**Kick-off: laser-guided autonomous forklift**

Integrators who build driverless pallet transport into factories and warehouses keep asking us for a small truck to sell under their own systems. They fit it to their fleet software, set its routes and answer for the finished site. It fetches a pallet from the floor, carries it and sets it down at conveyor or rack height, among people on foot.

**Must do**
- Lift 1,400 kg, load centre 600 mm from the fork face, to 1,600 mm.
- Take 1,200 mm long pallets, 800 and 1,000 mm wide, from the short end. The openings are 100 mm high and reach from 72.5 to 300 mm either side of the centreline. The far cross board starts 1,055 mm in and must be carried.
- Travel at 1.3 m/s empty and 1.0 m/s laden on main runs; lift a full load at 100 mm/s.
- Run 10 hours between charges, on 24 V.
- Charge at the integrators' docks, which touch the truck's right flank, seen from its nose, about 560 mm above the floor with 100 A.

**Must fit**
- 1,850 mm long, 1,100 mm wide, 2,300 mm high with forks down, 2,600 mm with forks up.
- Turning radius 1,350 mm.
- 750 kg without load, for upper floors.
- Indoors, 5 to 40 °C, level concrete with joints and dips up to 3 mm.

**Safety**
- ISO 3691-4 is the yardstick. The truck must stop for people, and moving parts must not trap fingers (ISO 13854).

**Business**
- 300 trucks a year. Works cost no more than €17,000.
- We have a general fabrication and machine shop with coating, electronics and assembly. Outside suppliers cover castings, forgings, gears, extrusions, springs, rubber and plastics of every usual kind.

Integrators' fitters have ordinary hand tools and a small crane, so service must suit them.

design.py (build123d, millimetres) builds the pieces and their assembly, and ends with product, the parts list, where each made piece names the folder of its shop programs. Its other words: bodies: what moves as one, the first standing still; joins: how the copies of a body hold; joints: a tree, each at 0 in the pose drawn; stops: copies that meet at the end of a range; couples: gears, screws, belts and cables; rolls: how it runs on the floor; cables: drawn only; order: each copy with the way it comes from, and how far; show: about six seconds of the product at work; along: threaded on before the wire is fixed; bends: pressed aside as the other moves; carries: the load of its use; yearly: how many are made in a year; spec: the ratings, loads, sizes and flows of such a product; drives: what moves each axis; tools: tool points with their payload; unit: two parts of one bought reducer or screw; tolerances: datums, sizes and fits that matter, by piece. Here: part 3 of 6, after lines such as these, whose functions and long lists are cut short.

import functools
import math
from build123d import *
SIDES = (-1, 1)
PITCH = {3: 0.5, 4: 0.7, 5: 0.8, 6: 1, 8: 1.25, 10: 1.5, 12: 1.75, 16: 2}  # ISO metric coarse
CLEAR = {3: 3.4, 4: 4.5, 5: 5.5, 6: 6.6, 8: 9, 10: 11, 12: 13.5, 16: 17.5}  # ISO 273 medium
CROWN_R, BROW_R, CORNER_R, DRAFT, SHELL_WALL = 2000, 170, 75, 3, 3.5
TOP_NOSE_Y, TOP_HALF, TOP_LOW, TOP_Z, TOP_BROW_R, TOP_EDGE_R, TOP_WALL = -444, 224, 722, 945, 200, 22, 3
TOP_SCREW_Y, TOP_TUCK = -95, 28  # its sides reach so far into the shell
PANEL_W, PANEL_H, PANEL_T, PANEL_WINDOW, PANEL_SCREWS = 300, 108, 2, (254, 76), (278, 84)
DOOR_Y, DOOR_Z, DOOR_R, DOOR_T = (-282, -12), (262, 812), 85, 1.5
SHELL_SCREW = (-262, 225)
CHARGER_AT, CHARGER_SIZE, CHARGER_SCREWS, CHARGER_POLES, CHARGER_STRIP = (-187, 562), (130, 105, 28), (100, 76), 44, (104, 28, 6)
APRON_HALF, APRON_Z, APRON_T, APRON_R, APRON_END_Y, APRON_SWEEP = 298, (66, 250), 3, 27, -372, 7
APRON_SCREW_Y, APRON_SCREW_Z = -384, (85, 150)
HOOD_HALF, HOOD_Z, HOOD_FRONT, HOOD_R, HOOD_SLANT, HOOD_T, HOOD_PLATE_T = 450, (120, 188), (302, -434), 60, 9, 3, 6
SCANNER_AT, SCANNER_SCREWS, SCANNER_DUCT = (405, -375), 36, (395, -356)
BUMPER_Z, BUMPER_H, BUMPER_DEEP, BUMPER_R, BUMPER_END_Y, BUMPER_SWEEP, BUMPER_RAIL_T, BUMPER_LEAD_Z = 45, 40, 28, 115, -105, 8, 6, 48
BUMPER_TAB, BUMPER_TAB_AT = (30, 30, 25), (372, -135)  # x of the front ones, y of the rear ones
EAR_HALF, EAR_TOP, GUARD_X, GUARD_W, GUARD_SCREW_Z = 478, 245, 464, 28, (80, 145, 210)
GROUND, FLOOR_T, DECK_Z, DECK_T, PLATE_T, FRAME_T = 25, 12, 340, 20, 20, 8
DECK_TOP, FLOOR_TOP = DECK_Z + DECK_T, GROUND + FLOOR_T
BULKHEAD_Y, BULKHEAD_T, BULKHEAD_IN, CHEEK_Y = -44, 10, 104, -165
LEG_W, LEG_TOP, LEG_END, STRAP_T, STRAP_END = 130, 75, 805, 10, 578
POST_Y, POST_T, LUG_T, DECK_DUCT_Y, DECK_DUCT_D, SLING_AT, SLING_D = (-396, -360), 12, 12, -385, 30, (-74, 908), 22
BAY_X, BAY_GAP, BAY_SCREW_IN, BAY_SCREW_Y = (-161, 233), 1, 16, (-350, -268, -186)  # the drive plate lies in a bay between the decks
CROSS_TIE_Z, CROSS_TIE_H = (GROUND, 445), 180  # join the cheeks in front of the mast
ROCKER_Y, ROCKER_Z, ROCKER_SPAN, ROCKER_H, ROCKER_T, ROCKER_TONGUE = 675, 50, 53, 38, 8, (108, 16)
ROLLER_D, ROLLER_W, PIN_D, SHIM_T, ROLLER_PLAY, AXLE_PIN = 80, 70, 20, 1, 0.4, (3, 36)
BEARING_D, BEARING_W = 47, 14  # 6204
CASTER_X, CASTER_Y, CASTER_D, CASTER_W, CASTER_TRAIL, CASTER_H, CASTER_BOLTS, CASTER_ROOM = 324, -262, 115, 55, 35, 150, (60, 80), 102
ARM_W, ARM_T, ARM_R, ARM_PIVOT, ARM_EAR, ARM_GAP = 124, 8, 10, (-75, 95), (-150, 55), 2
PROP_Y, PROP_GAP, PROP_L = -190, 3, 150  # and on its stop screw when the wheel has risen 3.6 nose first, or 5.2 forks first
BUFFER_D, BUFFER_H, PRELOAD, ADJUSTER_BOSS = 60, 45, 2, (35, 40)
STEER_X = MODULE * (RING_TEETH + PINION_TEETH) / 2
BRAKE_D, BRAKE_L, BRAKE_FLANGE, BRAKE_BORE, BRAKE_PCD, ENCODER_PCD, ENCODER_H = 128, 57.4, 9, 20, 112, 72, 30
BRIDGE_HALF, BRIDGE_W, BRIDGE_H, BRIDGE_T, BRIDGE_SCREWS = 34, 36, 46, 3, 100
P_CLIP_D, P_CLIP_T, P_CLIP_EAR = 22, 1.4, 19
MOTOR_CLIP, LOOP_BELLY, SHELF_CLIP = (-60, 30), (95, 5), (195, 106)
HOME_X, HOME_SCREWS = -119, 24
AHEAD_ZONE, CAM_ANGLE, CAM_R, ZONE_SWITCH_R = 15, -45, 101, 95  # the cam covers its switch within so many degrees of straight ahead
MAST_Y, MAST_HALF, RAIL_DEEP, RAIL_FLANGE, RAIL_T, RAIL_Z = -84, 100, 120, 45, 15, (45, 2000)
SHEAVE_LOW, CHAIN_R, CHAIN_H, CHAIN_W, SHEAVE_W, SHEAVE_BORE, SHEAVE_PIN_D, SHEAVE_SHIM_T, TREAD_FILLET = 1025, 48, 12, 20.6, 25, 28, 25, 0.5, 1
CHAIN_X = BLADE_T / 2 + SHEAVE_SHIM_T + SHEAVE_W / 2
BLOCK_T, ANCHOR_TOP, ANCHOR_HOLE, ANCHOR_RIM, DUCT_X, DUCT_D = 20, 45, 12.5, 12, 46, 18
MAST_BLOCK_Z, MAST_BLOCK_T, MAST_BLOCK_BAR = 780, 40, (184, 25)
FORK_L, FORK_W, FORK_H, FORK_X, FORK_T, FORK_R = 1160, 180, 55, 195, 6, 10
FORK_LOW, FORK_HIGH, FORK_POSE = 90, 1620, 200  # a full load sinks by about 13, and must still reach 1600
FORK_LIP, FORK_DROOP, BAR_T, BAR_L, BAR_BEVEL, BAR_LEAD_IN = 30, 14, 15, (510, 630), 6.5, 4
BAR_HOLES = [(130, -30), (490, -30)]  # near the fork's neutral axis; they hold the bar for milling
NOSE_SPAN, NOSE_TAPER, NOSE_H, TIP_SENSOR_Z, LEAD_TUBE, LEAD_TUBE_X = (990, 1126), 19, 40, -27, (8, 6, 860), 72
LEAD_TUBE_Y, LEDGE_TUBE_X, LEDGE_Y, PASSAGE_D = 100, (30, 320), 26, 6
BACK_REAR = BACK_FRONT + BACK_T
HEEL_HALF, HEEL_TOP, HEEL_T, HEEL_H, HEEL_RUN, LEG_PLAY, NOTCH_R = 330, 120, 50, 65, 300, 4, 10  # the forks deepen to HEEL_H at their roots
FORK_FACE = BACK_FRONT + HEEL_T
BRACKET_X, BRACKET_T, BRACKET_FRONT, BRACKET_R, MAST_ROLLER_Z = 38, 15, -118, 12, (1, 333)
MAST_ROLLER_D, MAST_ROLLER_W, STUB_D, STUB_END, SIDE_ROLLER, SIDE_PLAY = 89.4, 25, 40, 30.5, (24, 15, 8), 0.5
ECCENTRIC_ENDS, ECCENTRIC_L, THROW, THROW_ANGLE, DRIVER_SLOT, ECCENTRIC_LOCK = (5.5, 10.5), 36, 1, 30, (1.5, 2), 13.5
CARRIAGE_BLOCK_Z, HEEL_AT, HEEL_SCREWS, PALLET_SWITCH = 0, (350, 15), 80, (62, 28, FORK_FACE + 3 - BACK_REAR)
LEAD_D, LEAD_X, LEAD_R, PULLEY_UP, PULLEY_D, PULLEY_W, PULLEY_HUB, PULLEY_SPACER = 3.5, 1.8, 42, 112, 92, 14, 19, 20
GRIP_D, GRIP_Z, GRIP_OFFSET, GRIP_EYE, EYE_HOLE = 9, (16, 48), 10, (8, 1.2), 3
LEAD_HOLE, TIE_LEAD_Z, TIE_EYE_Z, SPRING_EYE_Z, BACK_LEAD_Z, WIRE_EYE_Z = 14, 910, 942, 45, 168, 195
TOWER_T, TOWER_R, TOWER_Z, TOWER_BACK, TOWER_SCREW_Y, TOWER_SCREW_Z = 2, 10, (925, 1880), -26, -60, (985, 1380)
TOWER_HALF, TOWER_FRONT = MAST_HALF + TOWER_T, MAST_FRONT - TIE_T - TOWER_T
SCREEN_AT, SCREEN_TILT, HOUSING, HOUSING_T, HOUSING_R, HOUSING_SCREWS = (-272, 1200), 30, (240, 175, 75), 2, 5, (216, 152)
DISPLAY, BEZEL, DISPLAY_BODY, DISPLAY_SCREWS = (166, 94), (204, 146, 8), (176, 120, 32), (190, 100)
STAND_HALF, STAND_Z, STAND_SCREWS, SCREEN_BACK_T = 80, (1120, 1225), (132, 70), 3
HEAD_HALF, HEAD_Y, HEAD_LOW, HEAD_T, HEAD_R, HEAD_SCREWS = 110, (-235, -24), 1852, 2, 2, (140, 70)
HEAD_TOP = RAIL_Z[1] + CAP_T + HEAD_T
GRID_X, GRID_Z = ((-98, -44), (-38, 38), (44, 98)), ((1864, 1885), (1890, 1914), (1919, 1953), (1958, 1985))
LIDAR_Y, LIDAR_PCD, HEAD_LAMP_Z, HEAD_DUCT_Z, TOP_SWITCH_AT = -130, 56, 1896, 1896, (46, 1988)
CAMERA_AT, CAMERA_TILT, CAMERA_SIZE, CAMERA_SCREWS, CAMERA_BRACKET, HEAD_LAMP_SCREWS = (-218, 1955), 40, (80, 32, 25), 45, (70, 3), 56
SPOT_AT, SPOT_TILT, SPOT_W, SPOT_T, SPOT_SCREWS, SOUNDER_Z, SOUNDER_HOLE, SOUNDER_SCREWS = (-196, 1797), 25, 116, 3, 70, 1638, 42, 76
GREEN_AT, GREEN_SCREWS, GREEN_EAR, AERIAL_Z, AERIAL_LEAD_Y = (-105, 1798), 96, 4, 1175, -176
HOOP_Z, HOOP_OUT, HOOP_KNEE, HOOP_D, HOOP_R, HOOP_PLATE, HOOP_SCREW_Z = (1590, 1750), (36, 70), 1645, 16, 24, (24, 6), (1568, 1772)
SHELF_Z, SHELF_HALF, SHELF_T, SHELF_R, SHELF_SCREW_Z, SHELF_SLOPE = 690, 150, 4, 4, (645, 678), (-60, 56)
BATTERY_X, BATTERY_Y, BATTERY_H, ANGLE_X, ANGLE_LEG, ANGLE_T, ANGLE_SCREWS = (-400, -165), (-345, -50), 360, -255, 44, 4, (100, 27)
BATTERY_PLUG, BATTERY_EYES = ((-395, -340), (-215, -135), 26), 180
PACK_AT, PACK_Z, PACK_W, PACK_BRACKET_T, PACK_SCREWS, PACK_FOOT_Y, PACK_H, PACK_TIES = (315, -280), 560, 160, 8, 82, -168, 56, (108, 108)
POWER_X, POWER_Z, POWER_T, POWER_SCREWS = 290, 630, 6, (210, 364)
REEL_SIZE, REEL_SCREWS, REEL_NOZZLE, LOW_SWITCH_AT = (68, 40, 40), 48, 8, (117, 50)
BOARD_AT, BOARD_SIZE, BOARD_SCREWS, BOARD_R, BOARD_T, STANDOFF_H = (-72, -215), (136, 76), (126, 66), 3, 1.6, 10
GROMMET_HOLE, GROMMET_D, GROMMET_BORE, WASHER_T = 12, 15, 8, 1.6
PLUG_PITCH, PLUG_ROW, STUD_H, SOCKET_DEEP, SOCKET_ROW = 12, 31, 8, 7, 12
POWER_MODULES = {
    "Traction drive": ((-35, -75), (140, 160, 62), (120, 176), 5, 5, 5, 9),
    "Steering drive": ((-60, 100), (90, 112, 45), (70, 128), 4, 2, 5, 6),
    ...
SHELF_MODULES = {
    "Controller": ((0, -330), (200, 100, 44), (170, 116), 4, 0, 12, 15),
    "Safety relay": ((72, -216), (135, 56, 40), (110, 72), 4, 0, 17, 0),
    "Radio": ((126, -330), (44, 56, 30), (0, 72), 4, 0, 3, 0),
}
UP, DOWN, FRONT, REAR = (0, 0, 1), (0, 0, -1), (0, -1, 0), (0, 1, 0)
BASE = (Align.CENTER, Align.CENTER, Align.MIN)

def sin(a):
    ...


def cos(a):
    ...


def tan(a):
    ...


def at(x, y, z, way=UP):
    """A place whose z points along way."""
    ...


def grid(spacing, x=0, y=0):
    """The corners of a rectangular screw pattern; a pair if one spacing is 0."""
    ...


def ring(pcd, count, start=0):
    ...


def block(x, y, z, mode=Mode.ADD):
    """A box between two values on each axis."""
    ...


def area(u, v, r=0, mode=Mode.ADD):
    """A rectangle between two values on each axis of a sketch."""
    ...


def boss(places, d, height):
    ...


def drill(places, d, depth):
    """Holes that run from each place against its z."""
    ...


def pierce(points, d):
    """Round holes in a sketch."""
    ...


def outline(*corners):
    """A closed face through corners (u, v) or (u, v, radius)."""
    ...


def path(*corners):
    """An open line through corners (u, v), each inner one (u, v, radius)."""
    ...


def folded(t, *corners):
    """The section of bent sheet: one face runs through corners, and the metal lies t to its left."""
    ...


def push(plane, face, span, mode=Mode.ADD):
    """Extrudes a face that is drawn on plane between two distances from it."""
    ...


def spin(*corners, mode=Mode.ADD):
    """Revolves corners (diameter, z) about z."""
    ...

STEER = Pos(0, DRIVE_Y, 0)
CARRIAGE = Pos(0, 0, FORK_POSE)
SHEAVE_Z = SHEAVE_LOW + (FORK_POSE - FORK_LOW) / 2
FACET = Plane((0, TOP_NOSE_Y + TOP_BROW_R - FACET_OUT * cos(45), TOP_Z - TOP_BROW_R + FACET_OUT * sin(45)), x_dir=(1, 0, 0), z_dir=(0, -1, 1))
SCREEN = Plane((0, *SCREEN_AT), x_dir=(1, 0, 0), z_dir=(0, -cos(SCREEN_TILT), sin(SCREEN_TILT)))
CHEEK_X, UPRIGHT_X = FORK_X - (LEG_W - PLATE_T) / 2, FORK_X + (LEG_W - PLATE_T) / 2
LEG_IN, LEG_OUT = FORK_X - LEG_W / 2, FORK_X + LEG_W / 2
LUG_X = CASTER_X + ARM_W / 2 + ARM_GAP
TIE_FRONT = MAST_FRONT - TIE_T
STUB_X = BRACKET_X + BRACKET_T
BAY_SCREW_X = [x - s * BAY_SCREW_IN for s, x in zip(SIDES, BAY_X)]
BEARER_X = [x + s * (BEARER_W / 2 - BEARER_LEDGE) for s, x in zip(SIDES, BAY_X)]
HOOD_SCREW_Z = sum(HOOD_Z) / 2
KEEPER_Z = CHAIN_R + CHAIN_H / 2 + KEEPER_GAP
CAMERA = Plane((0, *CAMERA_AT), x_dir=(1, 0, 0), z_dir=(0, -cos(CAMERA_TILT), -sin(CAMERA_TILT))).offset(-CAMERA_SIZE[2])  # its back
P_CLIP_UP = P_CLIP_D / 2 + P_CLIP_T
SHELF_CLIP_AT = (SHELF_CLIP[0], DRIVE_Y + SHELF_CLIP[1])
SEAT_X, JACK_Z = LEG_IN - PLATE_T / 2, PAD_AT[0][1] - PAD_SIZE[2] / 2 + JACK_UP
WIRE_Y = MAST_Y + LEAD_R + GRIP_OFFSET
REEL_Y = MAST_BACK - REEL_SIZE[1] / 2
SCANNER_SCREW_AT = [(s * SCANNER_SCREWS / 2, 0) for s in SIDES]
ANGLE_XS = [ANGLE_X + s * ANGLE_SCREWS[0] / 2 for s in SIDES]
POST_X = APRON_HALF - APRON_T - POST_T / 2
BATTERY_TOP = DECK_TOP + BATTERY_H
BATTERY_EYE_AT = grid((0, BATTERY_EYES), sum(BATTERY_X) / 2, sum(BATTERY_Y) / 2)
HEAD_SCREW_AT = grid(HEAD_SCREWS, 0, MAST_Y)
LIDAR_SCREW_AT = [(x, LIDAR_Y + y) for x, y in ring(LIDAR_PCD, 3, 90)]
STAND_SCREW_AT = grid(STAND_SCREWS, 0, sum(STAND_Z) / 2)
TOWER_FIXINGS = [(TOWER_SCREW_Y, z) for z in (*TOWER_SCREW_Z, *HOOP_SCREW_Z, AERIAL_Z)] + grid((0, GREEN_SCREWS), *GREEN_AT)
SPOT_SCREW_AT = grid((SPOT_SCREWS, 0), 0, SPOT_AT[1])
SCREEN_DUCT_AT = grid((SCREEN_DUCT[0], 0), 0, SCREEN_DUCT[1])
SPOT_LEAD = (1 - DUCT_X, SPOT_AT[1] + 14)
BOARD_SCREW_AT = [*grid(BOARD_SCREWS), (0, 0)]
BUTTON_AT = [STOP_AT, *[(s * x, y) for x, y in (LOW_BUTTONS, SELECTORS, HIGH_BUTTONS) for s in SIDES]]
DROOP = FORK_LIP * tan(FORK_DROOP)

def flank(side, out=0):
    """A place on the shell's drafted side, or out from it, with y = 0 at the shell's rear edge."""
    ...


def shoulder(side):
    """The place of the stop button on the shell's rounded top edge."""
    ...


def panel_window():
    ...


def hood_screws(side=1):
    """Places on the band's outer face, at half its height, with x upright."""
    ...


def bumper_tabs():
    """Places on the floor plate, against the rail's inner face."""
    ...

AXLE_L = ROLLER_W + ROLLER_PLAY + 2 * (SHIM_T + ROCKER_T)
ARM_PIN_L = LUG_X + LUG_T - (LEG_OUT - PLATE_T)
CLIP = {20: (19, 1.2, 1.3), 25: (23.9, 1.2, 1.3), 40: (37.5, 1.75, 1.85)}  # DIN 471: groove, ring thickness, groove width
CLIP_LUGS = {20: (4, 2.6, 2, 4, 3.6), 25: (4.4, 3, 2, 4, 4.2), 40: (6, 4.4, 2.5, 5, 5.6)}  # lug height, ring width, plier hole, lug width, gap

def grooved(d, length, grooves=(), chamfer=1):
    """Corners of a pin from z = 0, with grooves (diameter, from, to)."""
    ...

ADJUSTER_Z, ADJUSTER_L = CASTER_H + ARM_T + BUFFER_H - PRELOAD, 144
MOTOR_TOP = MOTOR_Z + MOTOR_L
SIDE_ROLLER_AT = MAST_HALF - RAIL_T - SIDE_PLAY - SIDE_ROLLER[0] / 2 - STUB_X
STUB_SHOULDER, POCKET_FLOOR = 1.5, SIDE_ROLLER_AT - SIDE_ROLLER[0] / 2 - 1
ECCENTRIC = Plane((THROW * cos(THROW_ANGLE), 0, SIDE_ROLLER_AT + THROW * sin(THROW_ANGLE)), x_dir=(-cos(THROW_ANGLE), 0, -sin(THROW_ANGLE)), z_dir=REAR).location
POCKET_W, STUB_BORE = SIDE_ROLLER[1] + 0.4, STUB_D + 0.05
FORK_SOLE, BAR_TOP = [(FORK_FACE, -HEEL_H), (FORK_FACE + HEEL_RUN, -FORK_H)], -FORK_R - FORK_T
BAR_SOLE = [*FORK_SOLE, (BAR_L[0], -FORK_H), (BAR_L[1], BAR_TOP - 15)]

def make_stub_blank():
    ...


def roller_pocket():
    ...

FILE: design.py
def make_stub_axle():
    """z points outward from the bracket's face; the side roller lies in a pocket in its end."""
    with BuildPart() as stub:
        add(make_stub_blank())
        push(Plane.XY, roller_pocket(), (POCKET_FLOOR, STUB_END), Mode.SUBTRACT)
        for s, d in zip(SIDES, ECCENTRIC_ENDS):
            drill([ECCENTRIC * at(0, 0, s * STUB_D / 2, (0, 0, s))], d, STUB_D / 2)
        drill([at(ECCENTRIC.position.X, ECCENTRIC_LOCK, STUB_END)], 5, STUB_END - ECCENTRIC.position.Z)
    return stub.part


def make_eccentric_blank():
    small, large = (d - 0.03 for d in ECCENTRIC_ENDS)
    end = ECCENTRIC_L / 2
    with BuildPart() as blank:
        spin((0, -end), (small - 1, -end), (small, 0.5 - end), (small, -SIDE_ROLLER[1] / 2), (large, -SIDE_ROLLER[1] / 2), (large, end - 0.5), (large - 1, end), (0, end))
    return blank.part


def make_side_roller_pin():
    """Turned by its slot to suit the mast, and locked, before the mast roller goes over it."""
    with BuildPart() as pin:
        add(make_eccentric_blank())
        with BuildSketch(Plane.XY.offset(-SIDE_ROLLER[1] / 2)):
            Circle(ECCENTRIC_ENDS[1])
            pierce([(THROW, 0)], SIDE_ROLLER[2])
        extrude(amount=(SIDE_ROLLER[1] + POCKET_W) / 2, mode=Mode.SUBTRACT)
        with Locations((0, 0, ECCENTRIC_L / 2)):
            Box(2 * ECCENTRIC_ENDS[1], DRIVER_SLOT[0], 2 * DRIVER_SLOT[1], mode=Mode.SUBTRACT)
    return pin.part


def nose_half(y):
    return FORK_W / 2 - (y - NOSE_SPAN[0]) * tan(NOSE_TAPER)


def make_fork():
    """A channel whose top runs on, tapered and flat, under a pallet's last cross board, and ends in a drooping lip."""
    half, r, end, root = FORK_W / 2, FORK_R + FORK_T, NOSE_SPAN[0], NOSE_SPAN[1] - FORK_T
    flat, relief, lip = half - r, end + FORK_T, round(nose_half(root)) - 3
    taper = [(flat, end), (flat, relief), (round(nose_half(relief)) - 3, relief), (lip, root)]
    with BuildPart() as fork:
        push(Plane.XZ, folded(FORK_T, (half, -HEEL_H), (half, 0, r), (-half, 0, r), (-half, -HEEL_H)), (-end, -FORK_FACE))
        push(Plane.YZ, outline(*FORK_SOLE, (end - 60, -FORK_H), (end, -FORK_T - NOSE_H), (end, -HEEL_H)), (-half, half), Mode.SUBTRACT)  # the walls rise from the heel and to the nose
        push(Plane.XY, outline(*taper, *[(-x, y) for x, y in taper[::-1]]), (-FORK_T, 0))
        push(Plane.YZ, folded(FORK_T, (FORK_L, -DROOP), (FORK_L - FORK_LIP, 0, r), (root, 0)), (-lip, lip))
        tip = Plane((0, FORK_L, -DROOP), x_dir=(1, 0, 0), z_dir=(0, sin(FORK_DROOP), cos(FORK_DROOP)))
        for s in SIDES:
            push(tip, outline((s * lip, -24), (s * (lip + 5), -24), (s * (lip + 5), 5), (s * (lip - 12), 5), (s * (lip - 12), 0)), (-2 * FORK_T, 1), Mode.SUBTRACT)
    return fork.part


def make_bar_blank():
    with BuildPart() as blank:
        with BuildSketch(Plane.YZ):
            add(outline(*BAR_SOLE, (BAR_L[1], BAR_TOP), (FORK_FACE, BAR_TOP)))
            pierce(BAR_HOLES, CLEAR[5])
        extrude(amount=BAR_T / 2, both=True)
    return blank.part


def make_fork_bar():
    """Bevelled from both sides at its root, to be welded right through; its chamfered sole leads the fork over the leg."""
    with BuildPart() as bar:
        add(make_bar_blank())
        chamfer([e for e in bar.edges() if e.length > HEEL_H and e.center().Z < BAR_TOP - 1], BAR_LEAD_IN)
        for s in SIDES:
            push(Plane.XY, outline((s * BAR_T / 2, FORK_FACE), (s * BAR_T / 2, FORK_FACE + BAR_BEVEL), (s * (BAR_T / 2 - BAR_BEVEL), FORK_FACE)), (-HEEL_H, 0), Mode.SUBTRACT)
    return bar.part


def make_fork_nose():
    """Carries the fork's walls on to a narrower, blunt end, so that a pallet that stands aside is led on; the tip sensor looks out of it."""
    (root, front), r = NOSE_SPAN, FORK_R + FORK_T
    back = root + FORK_T * sin(NOSE_TAPER)
    with BuildPart() as nose:
        push(Plane.XY, folded(FORK_T, (nose_half(back), back), (nose_half(front), front, r), (-nose_half(front), front, r), (-nose_half(back), back)), (-FORK_T - NOSE_H, -FORK_T))
        drill([at(0, front, TIP_SENSOR_Z, REAR)], 18, FORK_T)
    return nose.part


def make_lead_tube():
    """Takes the tip sensor's lead along the fork's outer corner, clear of the leg and its rollers."""
    d, bore, length = LEAD_TUBE
    with BuildPart() as tube:
        spin((bore, 0), (d, 0), (d, length), (bore, length))
    return tube.part


def make_ledge_tube():
    """Takes a fork's lead along the top of the heel plate, behind the face that the load meets."""
    (d, bore, _), length = LEAD_TUBE, LEDGE_TUBE_X[1] - LEDGE_TUBE_X[0]
    with BuildPart() as tube:
        spin((bore, 0), (d, 0), (d, length), (bore, length))
    return tube.part


# ---------------------------------------------------------------- tower, screen and head
def make_tower_cover():
    r = TOWER_R + TOWER_T
    with BuildPart() as cover:
        push(Plane.XY, folded(TOWER_T, (-TOWER_HALF, TOWER_BACK), (-TOWER_HALF, TOWER_FRONT, r), (TOWER_HALF, TOWER_FRONT, r), (TOWER_HALF, TOWER_BACK)), TOWER_Z)
        drill([at(s * TOWER_HALF, y, z, (s, 0, 0)) for s in SIDES for y, z in TOWER_FIXINGS], 7.5, TOWER_T)
        for points, d in ((STAND_SCREW_AT + SPOT_SCREW_AT, 7.5), (SCREEN_DUCT_AT, DUCT_D + 8), ([SPOT_LEAD], GROMMET_HOLE), ([(0, SOUNDER_Z)], SOUNDER_HOLE), (grid((0, SOUNDER_SCREWS), 0, SOUNDER_Z), CLEAR[4])):
            drill([at(x, TOWER_FRONT, z, FRONT) for x, z in points], d, TOWER_T)
    return cover.part


def make_screen_housing():
    """A tray with its face on z = 0 and its walls toward -z."""
    (w, h, deep), r = HOUSING, HOUSING_R + HOUSING_T
    with BuildPart() as housing:
        push(Plane.XZ, folded(HOUSING_T, (w / 2, -deep), (w / 2, 0, r), (-w / 2, 0, r), (-w / 2, -deep)), (r - h / 2, h / 2 - r))
        push(Plane.YZ, folded(HOUSING_T, (h / 2, -deep), (h / 2, 0, r), (-h / 2, 0, r), (-h / 2, -deep)), (r - w / 2, w / 2 - r))
        for s in SIDES:  # the walls close the corners
            block((s * w / 2, s * (w / 2 - HOUSING_T)), (-h / 2, h / 2), (-deep, -r - 0.5))
            block((HOUSING_T + 0.4 - w / 2, w / 2 - HOUSING_T - 0.4), (s * h / 2, s * (h / 2 - HOUSING_T)), (-deep, -r - 0.5))
        block((-DISPLAY_BODY[0] / 2 - 1, DISPLAY_BODY[0] / 2 + 1), (-DISPLAY_BODY[1] / 2 - 1, DISPLAY_BODY[1] / 2 + 1), (-HOUSING_T, 0), Mode.SUBTRACT)
        drill([at(*p, 0) for p in grid(DISPLAY_SCREWS) + grid(HOUSING_SCREWS)], CLEAR[4], HOUSING_T)
    return housing.part


def make_screen_back():
    w, h, deep = HOUSING
    with BuildPart() as back:
        with BuildSketch(Plane.XY.offset(-deep)):
            RectangleRounded(w - 2 * HOUSING_T - 2, h - 2 * HOUSING_T - 2, 2)
            area((6 - STAND_HALF, STAND_HALF - 6), (-70, 66), 10, Mode.SUBTRACT)
            pierce(grid(HOUSING_SCREWS), 4)
        extrude(amount=SCREEN_BACK_T)
    return back.part


def make_screen_stand():
    r = 2 * TOWER_T
    with BuildPart() as stand:
        push(Plane.XY, folded(TOWER_T, (STAND_HALF, -400), (STAND_HALF, TOWER_FRONT, r), (-STAND_HALF, TOWER_FRONT, r), (-STAND_HALF, -400)), STAND_Z)
        split(bisect_by=SCREEN.offset(-HOUSING[2]), keep=Keep.BOTTOM)
        drill([at(x, TOWER_FRONT, z, REAR) for x, z in STAND_SCREW_AT], CLEAR[6], TOWER_T)
        drill([at(x, TOWER_FRONT, z, REAR) for x, z in SCREEN_DUCT_AT], DUCT_D + 8, TOWER_T)
        drill([at(STAND_HALF, AERIAL_LEAD_Y, AERIAL_Z, (1, 0, 0))], GROMMET_HOLE, 2 * STAND_HALF)
    return stand.part


def make_screen_body():
    with BuildPart() as body:
        with BuildSketch():
            RectangleRounded(*BEZEL[:2], 6)
        extrude(amount=BEZEL[2])
        chamfer(body.edges().group_by(Axis.Z)[-1], 2)
        Box(*DISPLAY_BODY, align=(Align.CENTER, Align.CENTER, Align.MAX))
        with Locations((0, 0, BEZEL[2])):
            Box(*DISPLAY, 4, mode=Mode.SUBTRACT)
        drill([at(*p, 0, DOWN) for p in grid(DISPLAY_SCREWS)], 4, 6.5)
    return body.part


def make_slab(length, width, height, r):
    with BuildPart() as slab:
        with BuildSketch():
            RectangleRounded(length, width, r)
        extrude(amount=height)
    return slab.part


def make_head_hood():
    r, (front, back) = HEAD_R + HEAD_T, HEAD_Y
    with BuildPart() as hood:
        push(Plane.XZ, folded(HEAD_T, (HEAD_HALF, HEAD_LOW), (HEAD_HALF, HEAD_TOP, r), (-HEAD_HALF, HEAD_TOP, r), (-HEAD_HALF, HEAD_LOW)), (-back, -front - r))
        push(Plane.YZ, folded(HEAD_T, (back, HEAD_TOP), (front, HEAD_TOP, r), (front, HEAD_LOW, r), (TOWER_FRONT - 8, HEAD_LOW)), (r - HEAD_HALF, HEAD_HALF - r))
        for s in SIDES:  # the sides close the corners
            block((s * HEAD_HALF, s * (HEAD_HALF - HEAD_T)), (front, back), (HEAD_LOW, HEAD_TOP - r - 0.5))
        for x in GRID_X:
            for z in GRID_Z:
                block(x, (front, front + HEAD_T), z, Mode.SUBTRACT)
        for points, d in ((HEAD_SCREW_AT, CLEAR[5]), (LIDAR_SCREW_AT, CLEAR[5]), ([(0, LIDAR_Y)], DUCT_D + 4)):
            drill([at(*p, HEAD_TOP) for p in points], d, HEAD_T)
    return hood.part


def make_head_window():
    with BuildPart() as window:
        with BuildSketch(Plane.XZ):
            area((GRID_X[0][0] - 6, GRID_X[-1][1] + 6), (GRID_Z[0][0] - 6, GRID_Z[-1][1] + 6), 3)
            area(GRID_X[1], GRID_Z[2], 2, Mode.SUBTRACT)  # the camera looks down through this cell
        extrude(amount=-HEAD_T)
    return window.part


def make_camera_bracket():
    """Pitches the camera down, so that it sees what stands over the floor in front of the truck."""
    wide, t = CAMERA_BRACKET
    back = CAMERA.offset(-t)
    top = back.from_local_coords((0, CAMERA_SIZE[1] / 2))
    knee = top.Z - (TIE_FRONT - top.Y) / tan(CAMERA_TILT)
    with BuildPart() as bracket:
        push(Plane.YZ, folded(t, (TIE_FRONT, HEAD_LAMP_Z - 12), (TIE_FRONT, knee, 2 * t), (top.Y, top.Z)), (-wide / 2, wide / 2))
        drill([at(x, TIE_FRONT, z, REAR) for x, z in grid((HEAD_LAMP_SCREWS, 0), 0, HEAD_LAMP_Z)], CLEAR[4], t)
        drill([CAMERA.location * Pos(*p, 0) for p in grid((CAMERA_SCREWS, 0))], CLEAR[4], t)
    return bracket.part


def make_camera():
    with BuildPart() as camera:
        add(make_slab(*CAMERA_SIZE, 10))
        drill([at(*p, 0, DOWN) for p in grid((CAMERA_SCREWS, 0))], 4, 8)
    return camera.part


def make_spot_bracket():
    x, r, (y, z) = SPOT_W / 2 + SPOT_T, 2 * SPOT_T, SPOT_AT
    with BuildPart() as bracket:
        push(Plane.XY, folded(SPOT_T, (x, y - 14), (x, TOWER_FRONT, r), (-x, TOWER_FRONT, r), (-x, y - 14)), (z - 40, z + 40))
        fillet(bracket.edges().filter_by(Axis.X).group_by(Axis.Y)[0], 14)
        drill([at(u, TOWER_FRONT, v, REAR) for u, v in SPOT_SCREW_AT], CLEAR[6], SPOT_T)
        drill([at(x, y, z, (1, 0, 0))], CLEAR[6], 2 * x)
        drill([at(SPOT_LEAD[0], TOWER_FRONT, SPOT_LEAD[1], REAR)], GROMMET_D + 1, SPOT_T)
    return bracket.part


def make_spot_body():
    with BuildPart() as body:
        with BuildSketch():
            RectangleRounded(SPOT_W, 64, 12)
        extrude(amount=22, both=True)
        drill([at(0, 0, 22)], 54, 4)
        drill([at(s * SPOT_W / 2, 0, 0, (s, 0, 0)) for s in SIDES], 6, 12)
    return body.part


def make_dome(d, height, skirt):
    with BuildPart() as dome:
        spin((0, 0), (d, 0), (d, height, height - skirt), (0, height))
    return dome.part


def hoop_line():
    """The hoop's centre line: out from its plate, then z."""
    return [(0, HOOP_Z[1]), (HOOP_OUT[0], HOOP_Z[1], HOOP_R), (HOOP_OUT[1], HOOP_KNEE, HOOP_R), (HOOP_OUT[1], HOOP_Z[0], HOOP_R), (0, HOOP_Z[0])]


def make_hoop():
    with BuildPart() as hoop:
        with BuildSketch(Plane.YZ):
            with Locations((0, HOOP_Z[1])):
                Circle(HOOP_D / 2)
        sweep(path=Plane.XZ * path(*hoop_line()))
    return hoop.part


def make_hoop_plate():
    with BuildPart() as plate:
        with BuildSketch(Plane.YZ):
            area((-HOOP_PLATE[0] / 2, HOOP_PLATE[0] / 2), (HOOP_SCREW_Z[0] - 12, HOOP_SCREW_Z[1] + 12), 8)
            pierce([(0, z) for z in HOOP_SCREW_Z], CLEAR[6])
        extrude(amount=HOOP_PLATE[1])
    return plate.part


def make_green_base():
    with BuildPart() as base:
        add(make_slab(84, 42, 14, 20))
        with BuildSketch():  # ears
            SlotCenterToCenter(GREEN_SCREWS, 14)
            pierce(grid((GREEN_SCREWS, 0)), CLEAR[6])
        extrude(amount=GREEN_EAR)
    return base.part


def make_green_lens():
    with BuildPart() as lens:
        add(make_slab(76, 36, 30, 17))
        fillet(lens.edges().group_by(Axis.Z)[-1], 15)
    return lens.part


def make_aerial():
    with BuildPart() as aerial:
        spin((0, -12), (6, -12), (6, 0), (20, 0), (20, 14, 3), (12, 14), (12, 44, 4), (0, 44))
        with Locations(at(0, 0, 37, (-1, 0, 0))):
            Cone(5.5, 4, 95, align=BASE)
    return aerial.part


def make_sounder():
    with BuildPart() as sounder:
        spin((0, 0), (56, 0), (56, 8), (40, 12), (0, 12))
        with BuildSketch():
            SlotCenterToCenter(SOUNDER_SCREWS, 14)
            pierce(grid((SOUNDER_SCREWS, 0)), 4)
        extrude(amount=7)
        spin((0, 0), (SOUNDER_HOLE - 2, 0), (14, 6), (0, 4), mode=Mode.SUBTRACT)
    return sounder.part


def make_lidar_base():
    with BuildPart() as base:
        spin((0, 0), (LIDAR_PCD + 12, 0), (LIDAR_PCD + 12, 4), (46, 4), (46, 18), (0, 18))
        drill([at(*p, 4) for p in ring(LIDAR_PCD, 3, 90)], CLEAR[4], 4)
    return base.part


def make_scanner():
    """Hangs from z = 0; its window is the lower part."""
    with BuildPart() as scanner:
        spin((0, 0), (62, 0), (62, -54, 4), (0, -54))
        drill([at(*p, 0) for p in SCANNER_SCREW_AT], 4, 8)
    return scanner.part


def make_scanner_window():
    with BuildPart() as window:
        spin((0, 0), (52, 0), (44, -34, 5), (0, -34))
    return window.part


# ---------------------------------------------------------------- electrics and hydraulics
def module_screws(modules):
    return [(p, screw) for middle, _, spacing, screw, *_ in modules.values() for p in grid(spacing, *middle)]


def make_power_plate():
    with BuildPart() as plate:
        with BuildSketch():
            RectangleRounded(POWER_SCREWS[0] + 24, POWER_SCREWS[1] + 20, 6)
            pierce(grid(POWER_SCREWS), CLEAR[6])
            for point, screw in module_screws(POWER_MODULES):
                pierce([point], screw)
        extrude(amount=-POWER_T)
    return plate.part


def make_shelf():
    """Carries the controller, and reaches up under the top cover to hold the button panel."""
    under, r = FACET.offset(-TOP_WALL), SHELF_R + SHELF_T
    knee, tip = (under.from_local_coords((0, v)) for v in SHELF_SLOPE)
    with BuildPart() as shelf:
        section = folded(SHELF_T, (tip.Y, tip.Z), (knee.Y, knee.Z, r), (knee.Y, SHELF_Z, r), (CHEEK_Y - SHELF_T, SHELF_Z, SHELF_R), (CHEEK_Y - SHELF_T, SHELF_SCREW_Z[0] - 12))
        push(Plane.YZ, section, (-SHELF_HALF, SHELF_HALF))
        push(under, panel_window(), (-SHELF_T, 0), Mode.SUBTRACT)
        drill([under.location * Pos(*p, 0) for p in grid(PANEL_SCREWS)], 4, SHELF_T)
        drill([at(s * CHEEK_X, CHEEK_Y, z, REAR) for s in SIDES for z in SHELF_SCREW_Z], CLEAR[6], SHELF_T)
        x, y = SHELF_CLIP_AT
        push(Plane.XY, outline((SHELF_HALF, y - 16), (x + 6, y - 16, 5), (x + 6, y + 9, 5), (SHELF_HALF, y + 9)), (SHELF_Z, SHELF_Z + SHELF_T))  # the leads' clip hangs under this lug
        drill([at(x - P_CLIP_EAR, y, SHELF_Z + SHELF_T)], 5, SHELF_T)
        for point, screw in module_screws(SHELF_MODULES) + [((BOARD_AT[0] + x, BOARD_AT[1] + y), 3) for x, y in BOARD_SCREW_AT]:
            drill([at(*point, SHELF_Z + SHELF_T)], screw, SHELF_T)
    return shelf.part


def terminals(size, count, row=-1):
    """Places of a unit's studs or sockets on its top: in a row near one end, or at both ends of a narrow one."""
    length, width, height = size
    if length < 40:
        return [at(0, s * width / 3, height) for s in SIDES]
    return [at(0.85 * length * ((k + 0.5) / count - 0.5), row * (width / 2 - 14), height) for k in range(count)]


def socket_places(size, count):
    """Those that one row has no room for stand at the other end."""
    return terminals(size, min(count, SOCKET_ROW), 1) + terminals(size, count - SOCKET_ROW)


def make_module(size, spacing, screw, studs, sockets, fins):
    """A bought electrical unit on a base with two ears."""
    length, width, height = size
    with BuildPart() as module:
        add(make_slab(length, width, height, 4))
        chamfer(module.edges().group_by(Axis.Z)[-1], 2)
        with BuildSketch():
            RectangleRounded(length, spacing[1] + 2 * screw + 4, 4)
            pierce(grid(spacing), CLEAR[screw])
        extrude(amount=3)
        if fins:
            with Locations((0, 0, height)), GridLocations(length / (fins + 1), 0, fins, 1):
                Box(length / (fins + 1) / 2, width - 52, 8, mode=Mode.SUBTRACT)
        if studs:
            boss(terminals(size, studs), 12, STUD_H)
        if sockets:
            with Locations(*socket_places(size, sockets)):
                Box(min(14, length / min(sockets, SOCKET_ROW) - 5), 12, 2 * SOCKET_DEEP, mode=Mode.SUBTRACT)
    return module.part


def make_battery():
    with BuildPart() as battery:
        block(BATTERY_X, BATTERY_Y, (0, BATTERY_H))
        fillet(battery.edges().filter_by(Axis.Z), 8)
        block(*BATTERY_PLUG[:2], (BATTERY_H, BATTERY_H + BATTERY_PLUG[2]))  # 175 A plug, which a hand pulls through the left hatch
        boss([at(BATTERY_X[0], sum(BATTERY_PLUG[1]) / 2, BATTERY_H - 80, (-1, 0, 0))], 40, 8)  # socket for a hand charger
        drill([at(*p, BATTERY_H) for p in BATTERY_EYE_AT], 8, 15)
        drill([at(x, BATTERY_Y[0], ANGLE_SCREWS[1], FRONT) for x in ANGLE_XS] + [at(x, BULKHEAD_Y - ANGLE_SCREWS[1], BATTERY_H) for x in ANGLE_XS], 8, 15)
    return battery.part


def make_battery_angle():
    half = ANGLE_SCREWS[0] / 2
    with BuildPart() as angle:
        push(Plane.YZ, folded(ANGLE_T, (-ANGLE_LEG, 0), (0, 0, 2 * ANGLE_T), (0, ANGLE_LEG)), (-half - 18, half + 18))
        drill([p for s in SIDES for p in (at(s * half, -ANGLE_SCREWS[1], 0, DOWN), at(s * half, 0, ANGLE_SCREWS[1], REAR))], 10.5, ANGLE_T)
    return angle.part

PACK_BACK = PACK_AT[1] + PACK_W / 2


def make_pack_bracket():
    t = PACK_BRACKET_T
    with BuildPart() as bracket:
        push(Plane.YZ, folded(t, (PACK_BACK, PACK_Z + 50), (PACK_BACK, DECK_TOP, t + 10), (PACK_FOOT_Y + 22, DECK_TOP)), (-65, 65))
        drill([p for s in SIDES for p in (at(s * PACK_SCREWS / 2, PACK_BACK, PACK_Z + 28, FRONT), at(s * PACK_SCREWS / 2, PACK_FOOT_Y, DECK_TOP, DOWN))], CLEAR[10], t)
    return bracket.part


def make_pack_block():
    with BuildPart() as manifold:
        block((-65, 65), (-65, PACK_W / 2), (0, PACK_H))
        boss([at(-65, 40, 28, (-1, 0, 0))], 24, 22)  # G3/8 pressure port
        boss([at(-30, -65, 28, FRONT)], 36, 38)  # proportional lowering valve and its coil
        boss([at(25, -65, 28, FRONT)], 20, 22)  # relief valve
        drill([at(s * PACK_SCREWS / 2, PACK_W / 2, 28, REAR) for s in SIDES], 10, 20)
        drill([at(*p, PACK_H) for p in grid(PACK_TIES)], CLEAR[6], PACK_H)
    return manifold.part


def make_pack_tank():
    with BuildPart() as tank:
        with Locations((0, 0, -185)):
            add(make_slab(PACK_W - 6, PACK_W - 6, 170, 25))
        fillet(tank.edges().group_by(Axis.Z)[0], 12)
        with Locations((0, 0, -16)):
            add(make_slab(128, 128, 16, 10))
        drill([at(*p, 0) for p in grid(PACK_TIES)], 6, 16)
    return tank.part


def make_pack_motor():
    with BuildPart() as motor:
        spin((0, 0), (114, 0), (114, 14), (125, 14), (125, 165), (116, 165), (116, 188, 8), (0, 188))
        add(make_slab(128, 128, 10, 10))
        block((-96, -56), (-40, 40), (50, 160))  # speed controller
        drill([at(*p, 10) for p in grid(PACK_TIES)], CLEAR[6], 10)
    return motor.part


def make_reel():
    """Draw-wire encoder that hangs from z = 0; its wire leaves straight down."""
    with BuildPart() as reel:
        with Locations((0, 0, -REEL_SIZE[2])):
            add(make_slab(*REEL_SIZE, 4))
        boss([at(0, WIRE_Y - REEL_Y, -REEL_SIZE[2], DOWN)], 10, REEL_NOZZLE)
        drill([at(*p, 0) for p in grid((REEL_SCREWS, 0))], 4, 12)
    return reel.part


def make_eared(size, spacing, screw, ear=3):
    """A small bought unit with a screw at each end."""
    with BuildPart() as unit:
        add(make_slab(*size, 3))
        with BuildSketch():
            SlotCenterToCenter(spacing, 2 * screw + 3)
            pierce(grid((spacing, 0)), CLEAR[screw])
        extrude(amount=ear)
    return unit.part


def make_p_clip():
    """Holds a bundle along its y."""
    t, end = P_CLIP_T, P_CLIP_EAR + 6
    with BuildPart() as clip:
        with BuildSketch(Plane.XZ):
            area((0, end), (0, 2 * t + 0.2))
            with Locations((0, P_CLIP_UP)):
                Circle(P_CLIP_UP)
            pierce([(0, P_CLIP_UP)], P_CLIP_D)
        extrude(amount=6, both=True)
        drill([at(P_CLIP_EAR, 0, 2 * t + 0.2)], 5.3, 2 * t + 0.2)
    return clip.part


def make_charger_base():
    with BuildPart() as base:
        add(make_slab(*CHARGER_SIZE, 6))
        chamfer(base.edges().group_by(Axis.Z)[-1], 4)
        drill([at(*p, 0, DOWN) for p in grid(CHARGER_SCREWS)], 6, 12)
        with Locations(*[(*p, CHARGER_SIZE[2] - 2) for p in grid((0, CHARGER_POLES))]):
            add(make_slab(*CHARGER_STRIP, 3), mode=Mode.SUBTRACT)
        drill([at(*p, 0, DOWN) for p in grid((0, CHARGER_POLES))], CLEAR[8], CHARGER_SIZE[2])
    return base.part


def make_charging_strip():
    with BuildPart() as strip:
        add(make_slab(*CHARGER_STRIP, 3))
        boss([at(0, 0, 0, DOWN)], 8, CHARGER_SIZE[2] + 12)  # terminal stud
    return strip.part


def make_board():
    with BuildPart() as board:
        with BuildSketch():
            RectangleRounded(*BOARD_SIZE, BOARD_R)
            pierce(BOARD_SCREW_AT, 3.2)
        extrude(amount=BOARD_T)
    return board.part


def make_standoff(d=3, flats=5.5, length=STANDOFF_H):
    root = d - 1.3 * PITCH[d]
    with BuildPart() as standoff:
        Cylinder(0.59 * flats, length, align=BASE)
        chamfer(standoff.edges().filter_by(GeomType.CIRCLE), 0.08 * flats)
        with BuildSketch():
            RegularPolygon(flats / 2, 6, major_radius=False, rotation=30)
        extrude(amount=length, mode=Mode.INTERSECT)
        drill([at(0, 0, length)], d, 2 * d)
        spin((0, -6), (d - 0.6, -6), (d, -5.7), (d, -0.75), (root, -0.75), (root, 0), (0, 0))
    return standoff.part


def make_wire_eye(reach):
    """A stud with a flat end, whose hole lies along x, so far from the face that it is screwed into."""
    with BuildPart() as eye:
        spin((0, -9), (5, -9), (5, 0), (9, 0), (9, 3), (6, 3), (6, reach + 3, 1.5), (0, reach + 3))
        for s in SIDES:
            block((s, s * 4), (-4, 4), (reach - 4, reach + 3), Mode.SUBTRACT)
        drill([at(1, 0, reach, (1, 0, 0))], EYE_HOLE, 2)
    return eye.part


def make_button_body(collar=29.5):
    with BuildPart() as body:
        spin((0, -13), (22, -13), (22, 0), (collar, 0), (collar, 8, 1.2), (0, 8))
    return body.part


def make_contact_block():
    """Fixing ring and contacts; z = 0 bears on the back of the panel."""
    with BuildPart() as contacts:
        spin((22, 0), (29, 0), (29, -12), (22, -12))
        with Locations((0, 0, -40)):
            add(make_slab(36, 29, 28, 3))
    return contacts.part


def make_stop_head(d):
    with BuildPart() as head:
        spin((0, 0), (18, 0), (18, 8), (d, 8, 1.5), (d, 24, 9), (0, 24))
    return head.part


def make_pendant_socket():
    with BuildPart() as socket:
        add(make_button_body())
        with Locations((0, 0, 8)):
            add(make_dome(26, 6, 4))  # its cap
    return socket.part


def make_selector_grip():
    with BuildPart() as grip:
        Cylinder(11, 4, align=BASE)
        add(make_slab(7, 24, 22, 3))
    return grip.part


# ---------------------------------------------------------------- standard parts
@functools.cache
def make_sleeve(bore, d, length):
    with BuildPart() as sleeve:
        spin((bore, 0), (d, 0), (d, length), (bore, length))
    return sleeve.part


def make_rod(d, length):
    with BuildPart() as rod:
        spin(*grooved(d, length, chamfer=0.4))
    return rod.part


def make_spring_pin(d, length):
    """ISO 8752, drawn as fitted."""
    with BuildPart() as pin:
        Cylinder(d / 2, length)
        chamfer(pin.edges().filter_by(GeomType.CIRCLE), 0.1 * d)
        Cylinder(0.3 * d, length, mode=Mode.SUBTRACT)
        with Locations((0, -d / 2, 0)):
            Box(0.12 * d, d, length, mode=Mode.SUBTRACT)
    return pin.part


def hex_socket(flats, top, depth):
    extrude(Plane.XY.offset(top) * Face(Wire.make_polygon(ring(flats / cos(30), 6))), depth, dir=DOWN, mode=Mode.SUBTRACT)


@functools.cache
def make_screw(standard, d, length):
    shank = [(0, -length), (d - 1, -length), (d, 0.5 - length)]
    with BuildPart() as screw:
        if standard == "ISO4762":
            head, key = {3: (5.5, 2.5), 4: (7, 3), 5: (8.5, 4), 6: (10, 5), 8: (13, 6), 10: (16, 8)}[d]
            spin(*shank, (d, 0), (head, 0), (head, 0.9 * d), (head - 0.2 * d, d), (0, d))
            hex_socket(key, d, 0.55 * d)
        elif standard == "ISO7380":
            head, high, key = {4: (7.6, 2.2, 2.5), 5: (9.5, 2.75, 3), 6: (10.5, 3.3, 4), 8: (14, 4.4, 5)}[d]
            spin(*shank, (d, 0), (head, 0), (head, 0.15 * high), (0.8 * head, 0.65 * high), (0.48 * head, high), (0, high))
            hex_socket(key, high, 0.6 * high)
        elif standard == "ISO10642":
            spin(*shank, (d, -0.62 * d), (2.24 * d, 0), (0, 0))
            hex_socket(0.625 * d, 0, 0.4 * d)
        elif standard == "ISO4026":
            spin(*shank, (d, 0), (0, 0))
            hex_socket(d / 2, 0, d / 2)
        else:
            flats, high = {10: (16, 6.4), 16: (24, 10)}[d]
            spin(*shank, (d, 0), (0, 0))
            with BuildSketch():
                RegularPolygon(flats / 2, 6, major_radius=False)
            extrude(amount=high)
    return screw.part


@functools.cache
def make_nut(d, thin=False):
    flats, high = {12: (17, 4), 18: (24, 4)}[d] if thin else {8: (13, 6.8), 10: (16, 8.4), 12: (18, 10.8), 16: (24, 14.8)}[d]
    with BuildPart() as nut:
        with BuildSketch():
            RegularPolygon(flats / 2, 6, major_radius=False)
            pierce([(0, 0)], d)
        extrude(amount=high)
    return nut.part


def make_lock_nut():
    with BuildPart() as nut:
        add(make_nut(8))
        spin((8, 6.8), (12.2, 6.8), (10.4, 9.2), (8, 9.2))
    return nut.part


def make_eye_bolt():
    """DIN 580, M8."""
    with BuildPart() as bolt:
        spin((0, -13), (6.5, -13), (8, -12.25), (8, 0), (20, 0), (20, 2.7), (4.5, 6), (0, 6))
        with Locations(at(0, 0, 18, REAR)):
            Torus(14, 4)
    return bolt.part


def make_grommet(hole=GROMMET_HOLE, wall=TOWER_T):
    inner, rim = -wall - 2, hole + GROMMET_D - GROMMET_HOLE
    with BuildPart() as grommet:
        spin((GROMMET_BORE, 2, 0.4), (GROMMET_BORE, inner, 0.4), (hole, inner), (hole + 2, -wall), (hole, -wall), (hole, 0), (rim, 0), (rim, 2, 0.8))
    return grommet.part


@functools.cache
def make_circlip(d):
    (groove, t, _), (lug, wide, hole, lug_w, gap) = CLIP[d], CLIP_LUGS[d]
    inner, across = groove / 2, (gap + lug_w) / 2
    with BuildPart() as clip:
        with BuildSketch() as flat:
            with Locations((0, 0.2 * wide)):
                Circle(inner + 0.8 * wide)
            with Locations(*grid((2 * across, 0), 0, -0.6 * inner)):
                Rectangle(lug_w, inner + lug, align=(Align.CENTER, Align.MAX))
            Circle(inner + lug, mode=Mode.INTERSECT)
            Circle(inner, mode=Mode.SUBTRACT)
            Rectangle(gap, inner + 2 * lug, align=(Align.CENTER, Align.MAX), mode=Mode.SUBTRACT)
            fillet(flat.vertices(), 0.15 * wide)
            pierce(grid((2 * across, 0), 0, -math.sqrt((inner + lug - hole) ** 2 - across**2)), hole)
        extrude(amount=t)
    return clip.part


# ---------------------------------------------------------------- where the copies stand; the left one is first
def across(x, y, z, side=1):
    """A place whose z points out to that side, with its x upright."""
    return Plane((side * x, y, z), x_dir=UP, z_dir=(side, 0, 0)).location


def facing(x, y, z):
    """A place whose z points to the nose, with its x across."""
    return Plane((x, y, z), x_dir=(1, 0, 0), z_dir=FRONT).location


def pair(x, y=0, z=0):
    return [Pos(s * x, y, z) for s in SIDES]


def each(places, *moves):
    return [place * move for place in places for move in moves]


def up(*heights):
    return [Pos(0, 0, z) for z in heights]


def over(points, z=0, way=UP):
    return [at(*p, z, way) for p in points]


def module_places(plate, modules, screw):
    return each([plate], *over([p for p, size in module_screws(modules) if size == screw], 3))


ROLLERS = [Plane((s * FORK_X, ROCKER_Y + t * ROCKER_SPAN, ROLLER_D / 2), x_dir=REAR, z_dir=(1, 0, 0)).location for s in SIDES for t in SIDES]
ARM_PINS = [across(LEG_OUT - PLATE_T - 5.5, *ARM_PIVOT, s) for s in SIDES]
CASTERS = pair(CASTER_X, CASTER_Y)
CASTER_WHEELS = each(CASTERS, at(0, CASTER_TRAIL, CASTER_D / 2, (1, 0, 0)))
PINION = STEER * Pos(STEER_X, 0, 0)
BRAKE = STEER * Pos(0, 0, MOTOR_TOP)
RAM = Pos(0, MAST_Y, SHEAVE_Z - SHEAVE_LOW)
SHEAVE_PIN = at(0, MAST_Y, SHEAVE_Z, (1, 0, 0))
SHEAVES = each([SHEAVE_PIN], *up(-CHAIN_X, CHAIN_X))
ANCHORS = pair(CHAIN_X, MAST_Y - CHAIN_R, MAST_BLOCK_Z + MAST_BLOCK_T) + pair(CHAIN_X, MAST_Y + CHAIN_R, FORK_POSE + CARRIAGE_BLOCK_Z + BLOCK_T)
STUBS = [CARRIAGE * across(STUB_X, MAST_Y, z, s) * Rot(0, 0, 90 - 90 * s) for s in SIDES for z in MAST_ROLLER_Z]
SIDE_ROLLERS = each(STUBS, at(0, 0, SIDE_ROLLER_AT, REAR))
HEELS = [CARRIAGE * Plane((s * HEEL_AT[0], BACK_REAR, HEEL_AT[1]), x_dir=UP, z_dir=REAR).location for s in SIDES]
PULLEY = at(0, MAST_Y, SHEAVE_Z + PULLEY_UP, (1, 0, 0))
HOOKED, GRIP_RISE = EYE_HOLE / 2 - 0.15, (GRIP_EYE[0] - GRIP_EYE[1]) / 2  # from a stud's hole to the inside of the eye in it, and on to a grip's origin
LEAD_SPRING = CARRIAGE * Pos(0, WIRE_Y, SPRING_EYE_Z + HOOKED)
P_CLIPS = [BRAKE * Pos(*MOTOR_CLIP, BRAKE_L + BRIDGE_H) * Rot(0, 0, -90), Pos(*SHELF_CLIP_AT, SHELF_Z) * Rot(0, 180, 0)]
KEEPER = Pos(0, MAST_Y, SHEAVE_Z + KEEPER_Z)
GREENS = [across(TOWER_HALF, *GREEN_AT, s) for s in SIDES]
HOOPS = [Pos(s * TOWER_HALF, TOWER_SCREW_Y, 0) * Rot(0, 0, 90 - 90 * s) for s in SIDES]
SPOT = facing(0, *SPOT_AT) * Rot(SPOT_TILT, 0, 0)
HEAD_LAMP = facing(0, TIE_FRONT - CAMERA_BRACKET[1], HEAD_LAMP_Z)
LIDAR = Pos(0, LIDAR_Y, HEAD_TOP)
SCANNERS = pair(*SCANNER_AT, HOOD_Z[1] - HOOD_PLATE_T)
SHOULDERS = [shoulder(s) for s in SIDES]
BUTTONS = [FACET.location * Pos(*p, PANEL_T) for p in BUTTON_AT]
CHARGER = flank(1, DOOR_T) * Plane((0, *CHARGER_AT), x_dir=REAR, z_dir=(1, 0, 0)).location
SHELF = Pos(0, 0, SHELF_Z + SHELF_T)
SHELL_FIXINGS, TOP_FIXINGS = [flank(s) * across(0, *SHELL_SCREW, s) for s in SIDES], pair(CHEEK_X, TOP_SCREW_Y, TOP_Z)
BOARD = SHELF * Pos(*BOARD_AT, 0)
PACK = Pos(*PACK_AT, PACK_Z)
REEL = Pos(0, REEL_Y, RAIL_Z[1])
HOME = STEER * Pos(HOME_X, 0, DECK_TOP) * Rot(0, 0, 90)
AHEAD_SWITCH = STEER * Rot(0, 0, CAM_ANGLE) * Pos(ZONE_SWITCH_R, 0, DECK_TOP) * Rot(0, 0, -90)
ANGLES = [Pos(ANGLE_X, BATTERY_Y[0], DECK_TOP), Pos(ANGLE_X, BULKHEAD_Y, BATTERY_TOP)]
DECK = [STEER * Pos(0, 0, DECK_Z)]
HERE, OVER = [Pos(0, 0, 0)], Rot(0, 180, 0)
HOOD_MID, HOOD_PLATE_MID, BULKHEAD_MID = Pos(0, 0, HOOD_SCREW_Z), Pos(0, 0, HOOD_Z[1] - HOOD_PLATE_T / 2), Pos(0, BULKHEAD_Y + BULKHEAD_T / 2, 0)
HOOD_SCREWS = [HOOD_MID * place for s in SIDES for place in hood_screws(s)]
SHOULDER_WALL = CORNER_R - math.sqrt((CORNER_R - SHELL_WALL) ** 2 - (29 / 2) ** 2)

PLACES = {
    "Floor plate": up(GROUND),
    "Cheek": pair(CHEEK_X),
    "Cross tie": [Pos(0, CHEEK_Y, z) for z in CROSS_TIE_Z],
    "Upright": pair(UPRIGHT_X),
    "Leg strap": each(pair(FORK_X, CHEEK_Y), *up(GROUND, LEG_TOP - STRAP_T)),
    "Leg nose": pair(FORK_X, LEG_END, (GROUND + LEG_TOP) / 2),
    "Left bulkhead": [BULKHEAD_MID * Rot(0, 0, 180)],
    "Right bulkhead": [BULKHEAD_MID],
    "Drive plate": DECK,
    "Drive plate screw": [Pos(x, y, DECK_TOP) for x in BAY_SCREW_X for y in BAY_SCREW_Y],
    "Bearer": [Pos(BEARER_X[0], 0, DECK_Z - PLATE_T / 2), Pos(BEARER_X[1], 0, DECK_Z - PLATE_T / 2) * OVER],
    "Mast seat": pair(SEAT_X),
    "Left deck": DECK,
    "Right deck": DECK,
    "Adjuster boss": each(CASTERS, *up(DECK_Z - ADJUSTER_BOSS[1])) + pair(CASTER_X, PROP_Y, DECK_Z - ADJUSTER_BOSS[1]),
    "Side frame": [flank(s, -SHELL_WALL - FRAME_T / 2) for s in SIDES],
    "Post": pair(POST_X),
    "Pivot lug": pair(LUG_X + LUG_T / 2),
    "Hood plate": [HOOD_PLATE_MID * OVER, HOOD_PLATE_MID],
    "Hood band": [HOOD_MID * OVER, HOOD_MID],
    "Hood lug": each(HOOD_SCREWS, *up(-HOOD_T)),
    "Hood band screw": HOOD_SCREWS,
    "Bumper rail": up(BUMPER_Z),
    "Bumper tab": each(bumper_tabs(), *up(BUMPER_TAB[2] / 2)),
    "Bumper bolt": each(bumper_tabs(), *up(BUMPER_TAB[2])),
    "Bumper edge": up(BUMPER_Z),
    "Apron": HERE,
    "Apron screw": [across(APRON_HALF, APRON_SCREW_Y, z, s) for s in SIDES for z in APRON_SCREW_Z],
    "Heel guard": pair(GUARD_X, BULKHEAD_Y + BULKHEAD_T),
    "Guard screw": [facing(s * GUARD_X, BULKHEAD_Y, z) for s in SIDES for z in GUARD_SCREW_Z],
    "Rocker": each(pair(FORK_X, ROCKER_Y, ROCKER_Z), *pair((AXLE_L - ROCKER_T) / 2)),
    "Roller axle": ROLLERS,
    "Axle spring pin": each([Pos(roller.position) for roller in ROLLERS], *pair((AXLE_L - ROCKER_T) / 2)),
    "Load roller hub": ROLLERS,
    "Load roller tyre": ROLLERS,
    "Roller bearing inner ring": each(ROLLERS, *up(-ROLLER_W / 2, ROLLER_W / 2 - BEARING_W)),
    "Roller bearing outer ring": each(ROLLERS, *up(-ROLLER_W / 2, ROLLER_W / 2 - BEARING_W)),
    "Roller shim": each(ROLLERS, *up(-ROLLER_W / 2 - SHIM_T, ROLLER_W / 2)),
    "Rocker pin": [at(s * LEG_OUT, ROCKER_Y, ROCKER_Z, (-s, 0, 0)) for s in SIDES],
    "Rocker set screw, thread lock": pair(UPRIGHT_X, ROCKER_Y, LEG_TOP),
    "Caster arm": pair(CASTER_X),
    "Arm bush": [across(x + s * ARM_W / 2, *ARM_PIVOT) * Rot(90 - 90 * s, 0, 0) for x in (-CASTER_X, CASTER_X) for s in SIDES],
    "Arm pin": ARM_PINS,
    "Arm circlip": each(ARM_PINS, *up(4.05, ARM_PIN_L + 5.75)),
    "Caster plate": CASTERS,
    "Caster fork": CASTERS,
    "Caster hub": CASTER_WHEELS,
    "Caster tyre": CASTER_WHEELS,
    "Caster screw": each(CASTERS, *over(grid(CASTER_BOLTS), CASTER_H + ARM_T)),
    "Caster nut": each(CASTERS, *over(grid(CASTER_BOLTS), CASTER_H - 8, DOWN)),
    "Caster buffer": each(CASTERS, *up(CASTER_H + ARM_T)),
    "Adjusting screw": each(CASTERS, *up(ADJUSTER_Z)),
    "Adjusting nut": each(CASTERS, at(0, 0, DECK_Z - ADJUSTER_BOSS[1], DOWN)) + [at(s * CASTER_X, PROP_Y, DECK_Z - ADJUSTER_BOSS[1], DOWN) for s in SIDES],
    "Arm stop screw": [at(s * CASTER_X, PROP_Y, CASTER_H + ARM_T + PROP_GAP + 10, DOWN) for s in SIDES],  # its head is 10 high
    "Gearbox case": [STEER],
    "Gearbox input": [STEER],
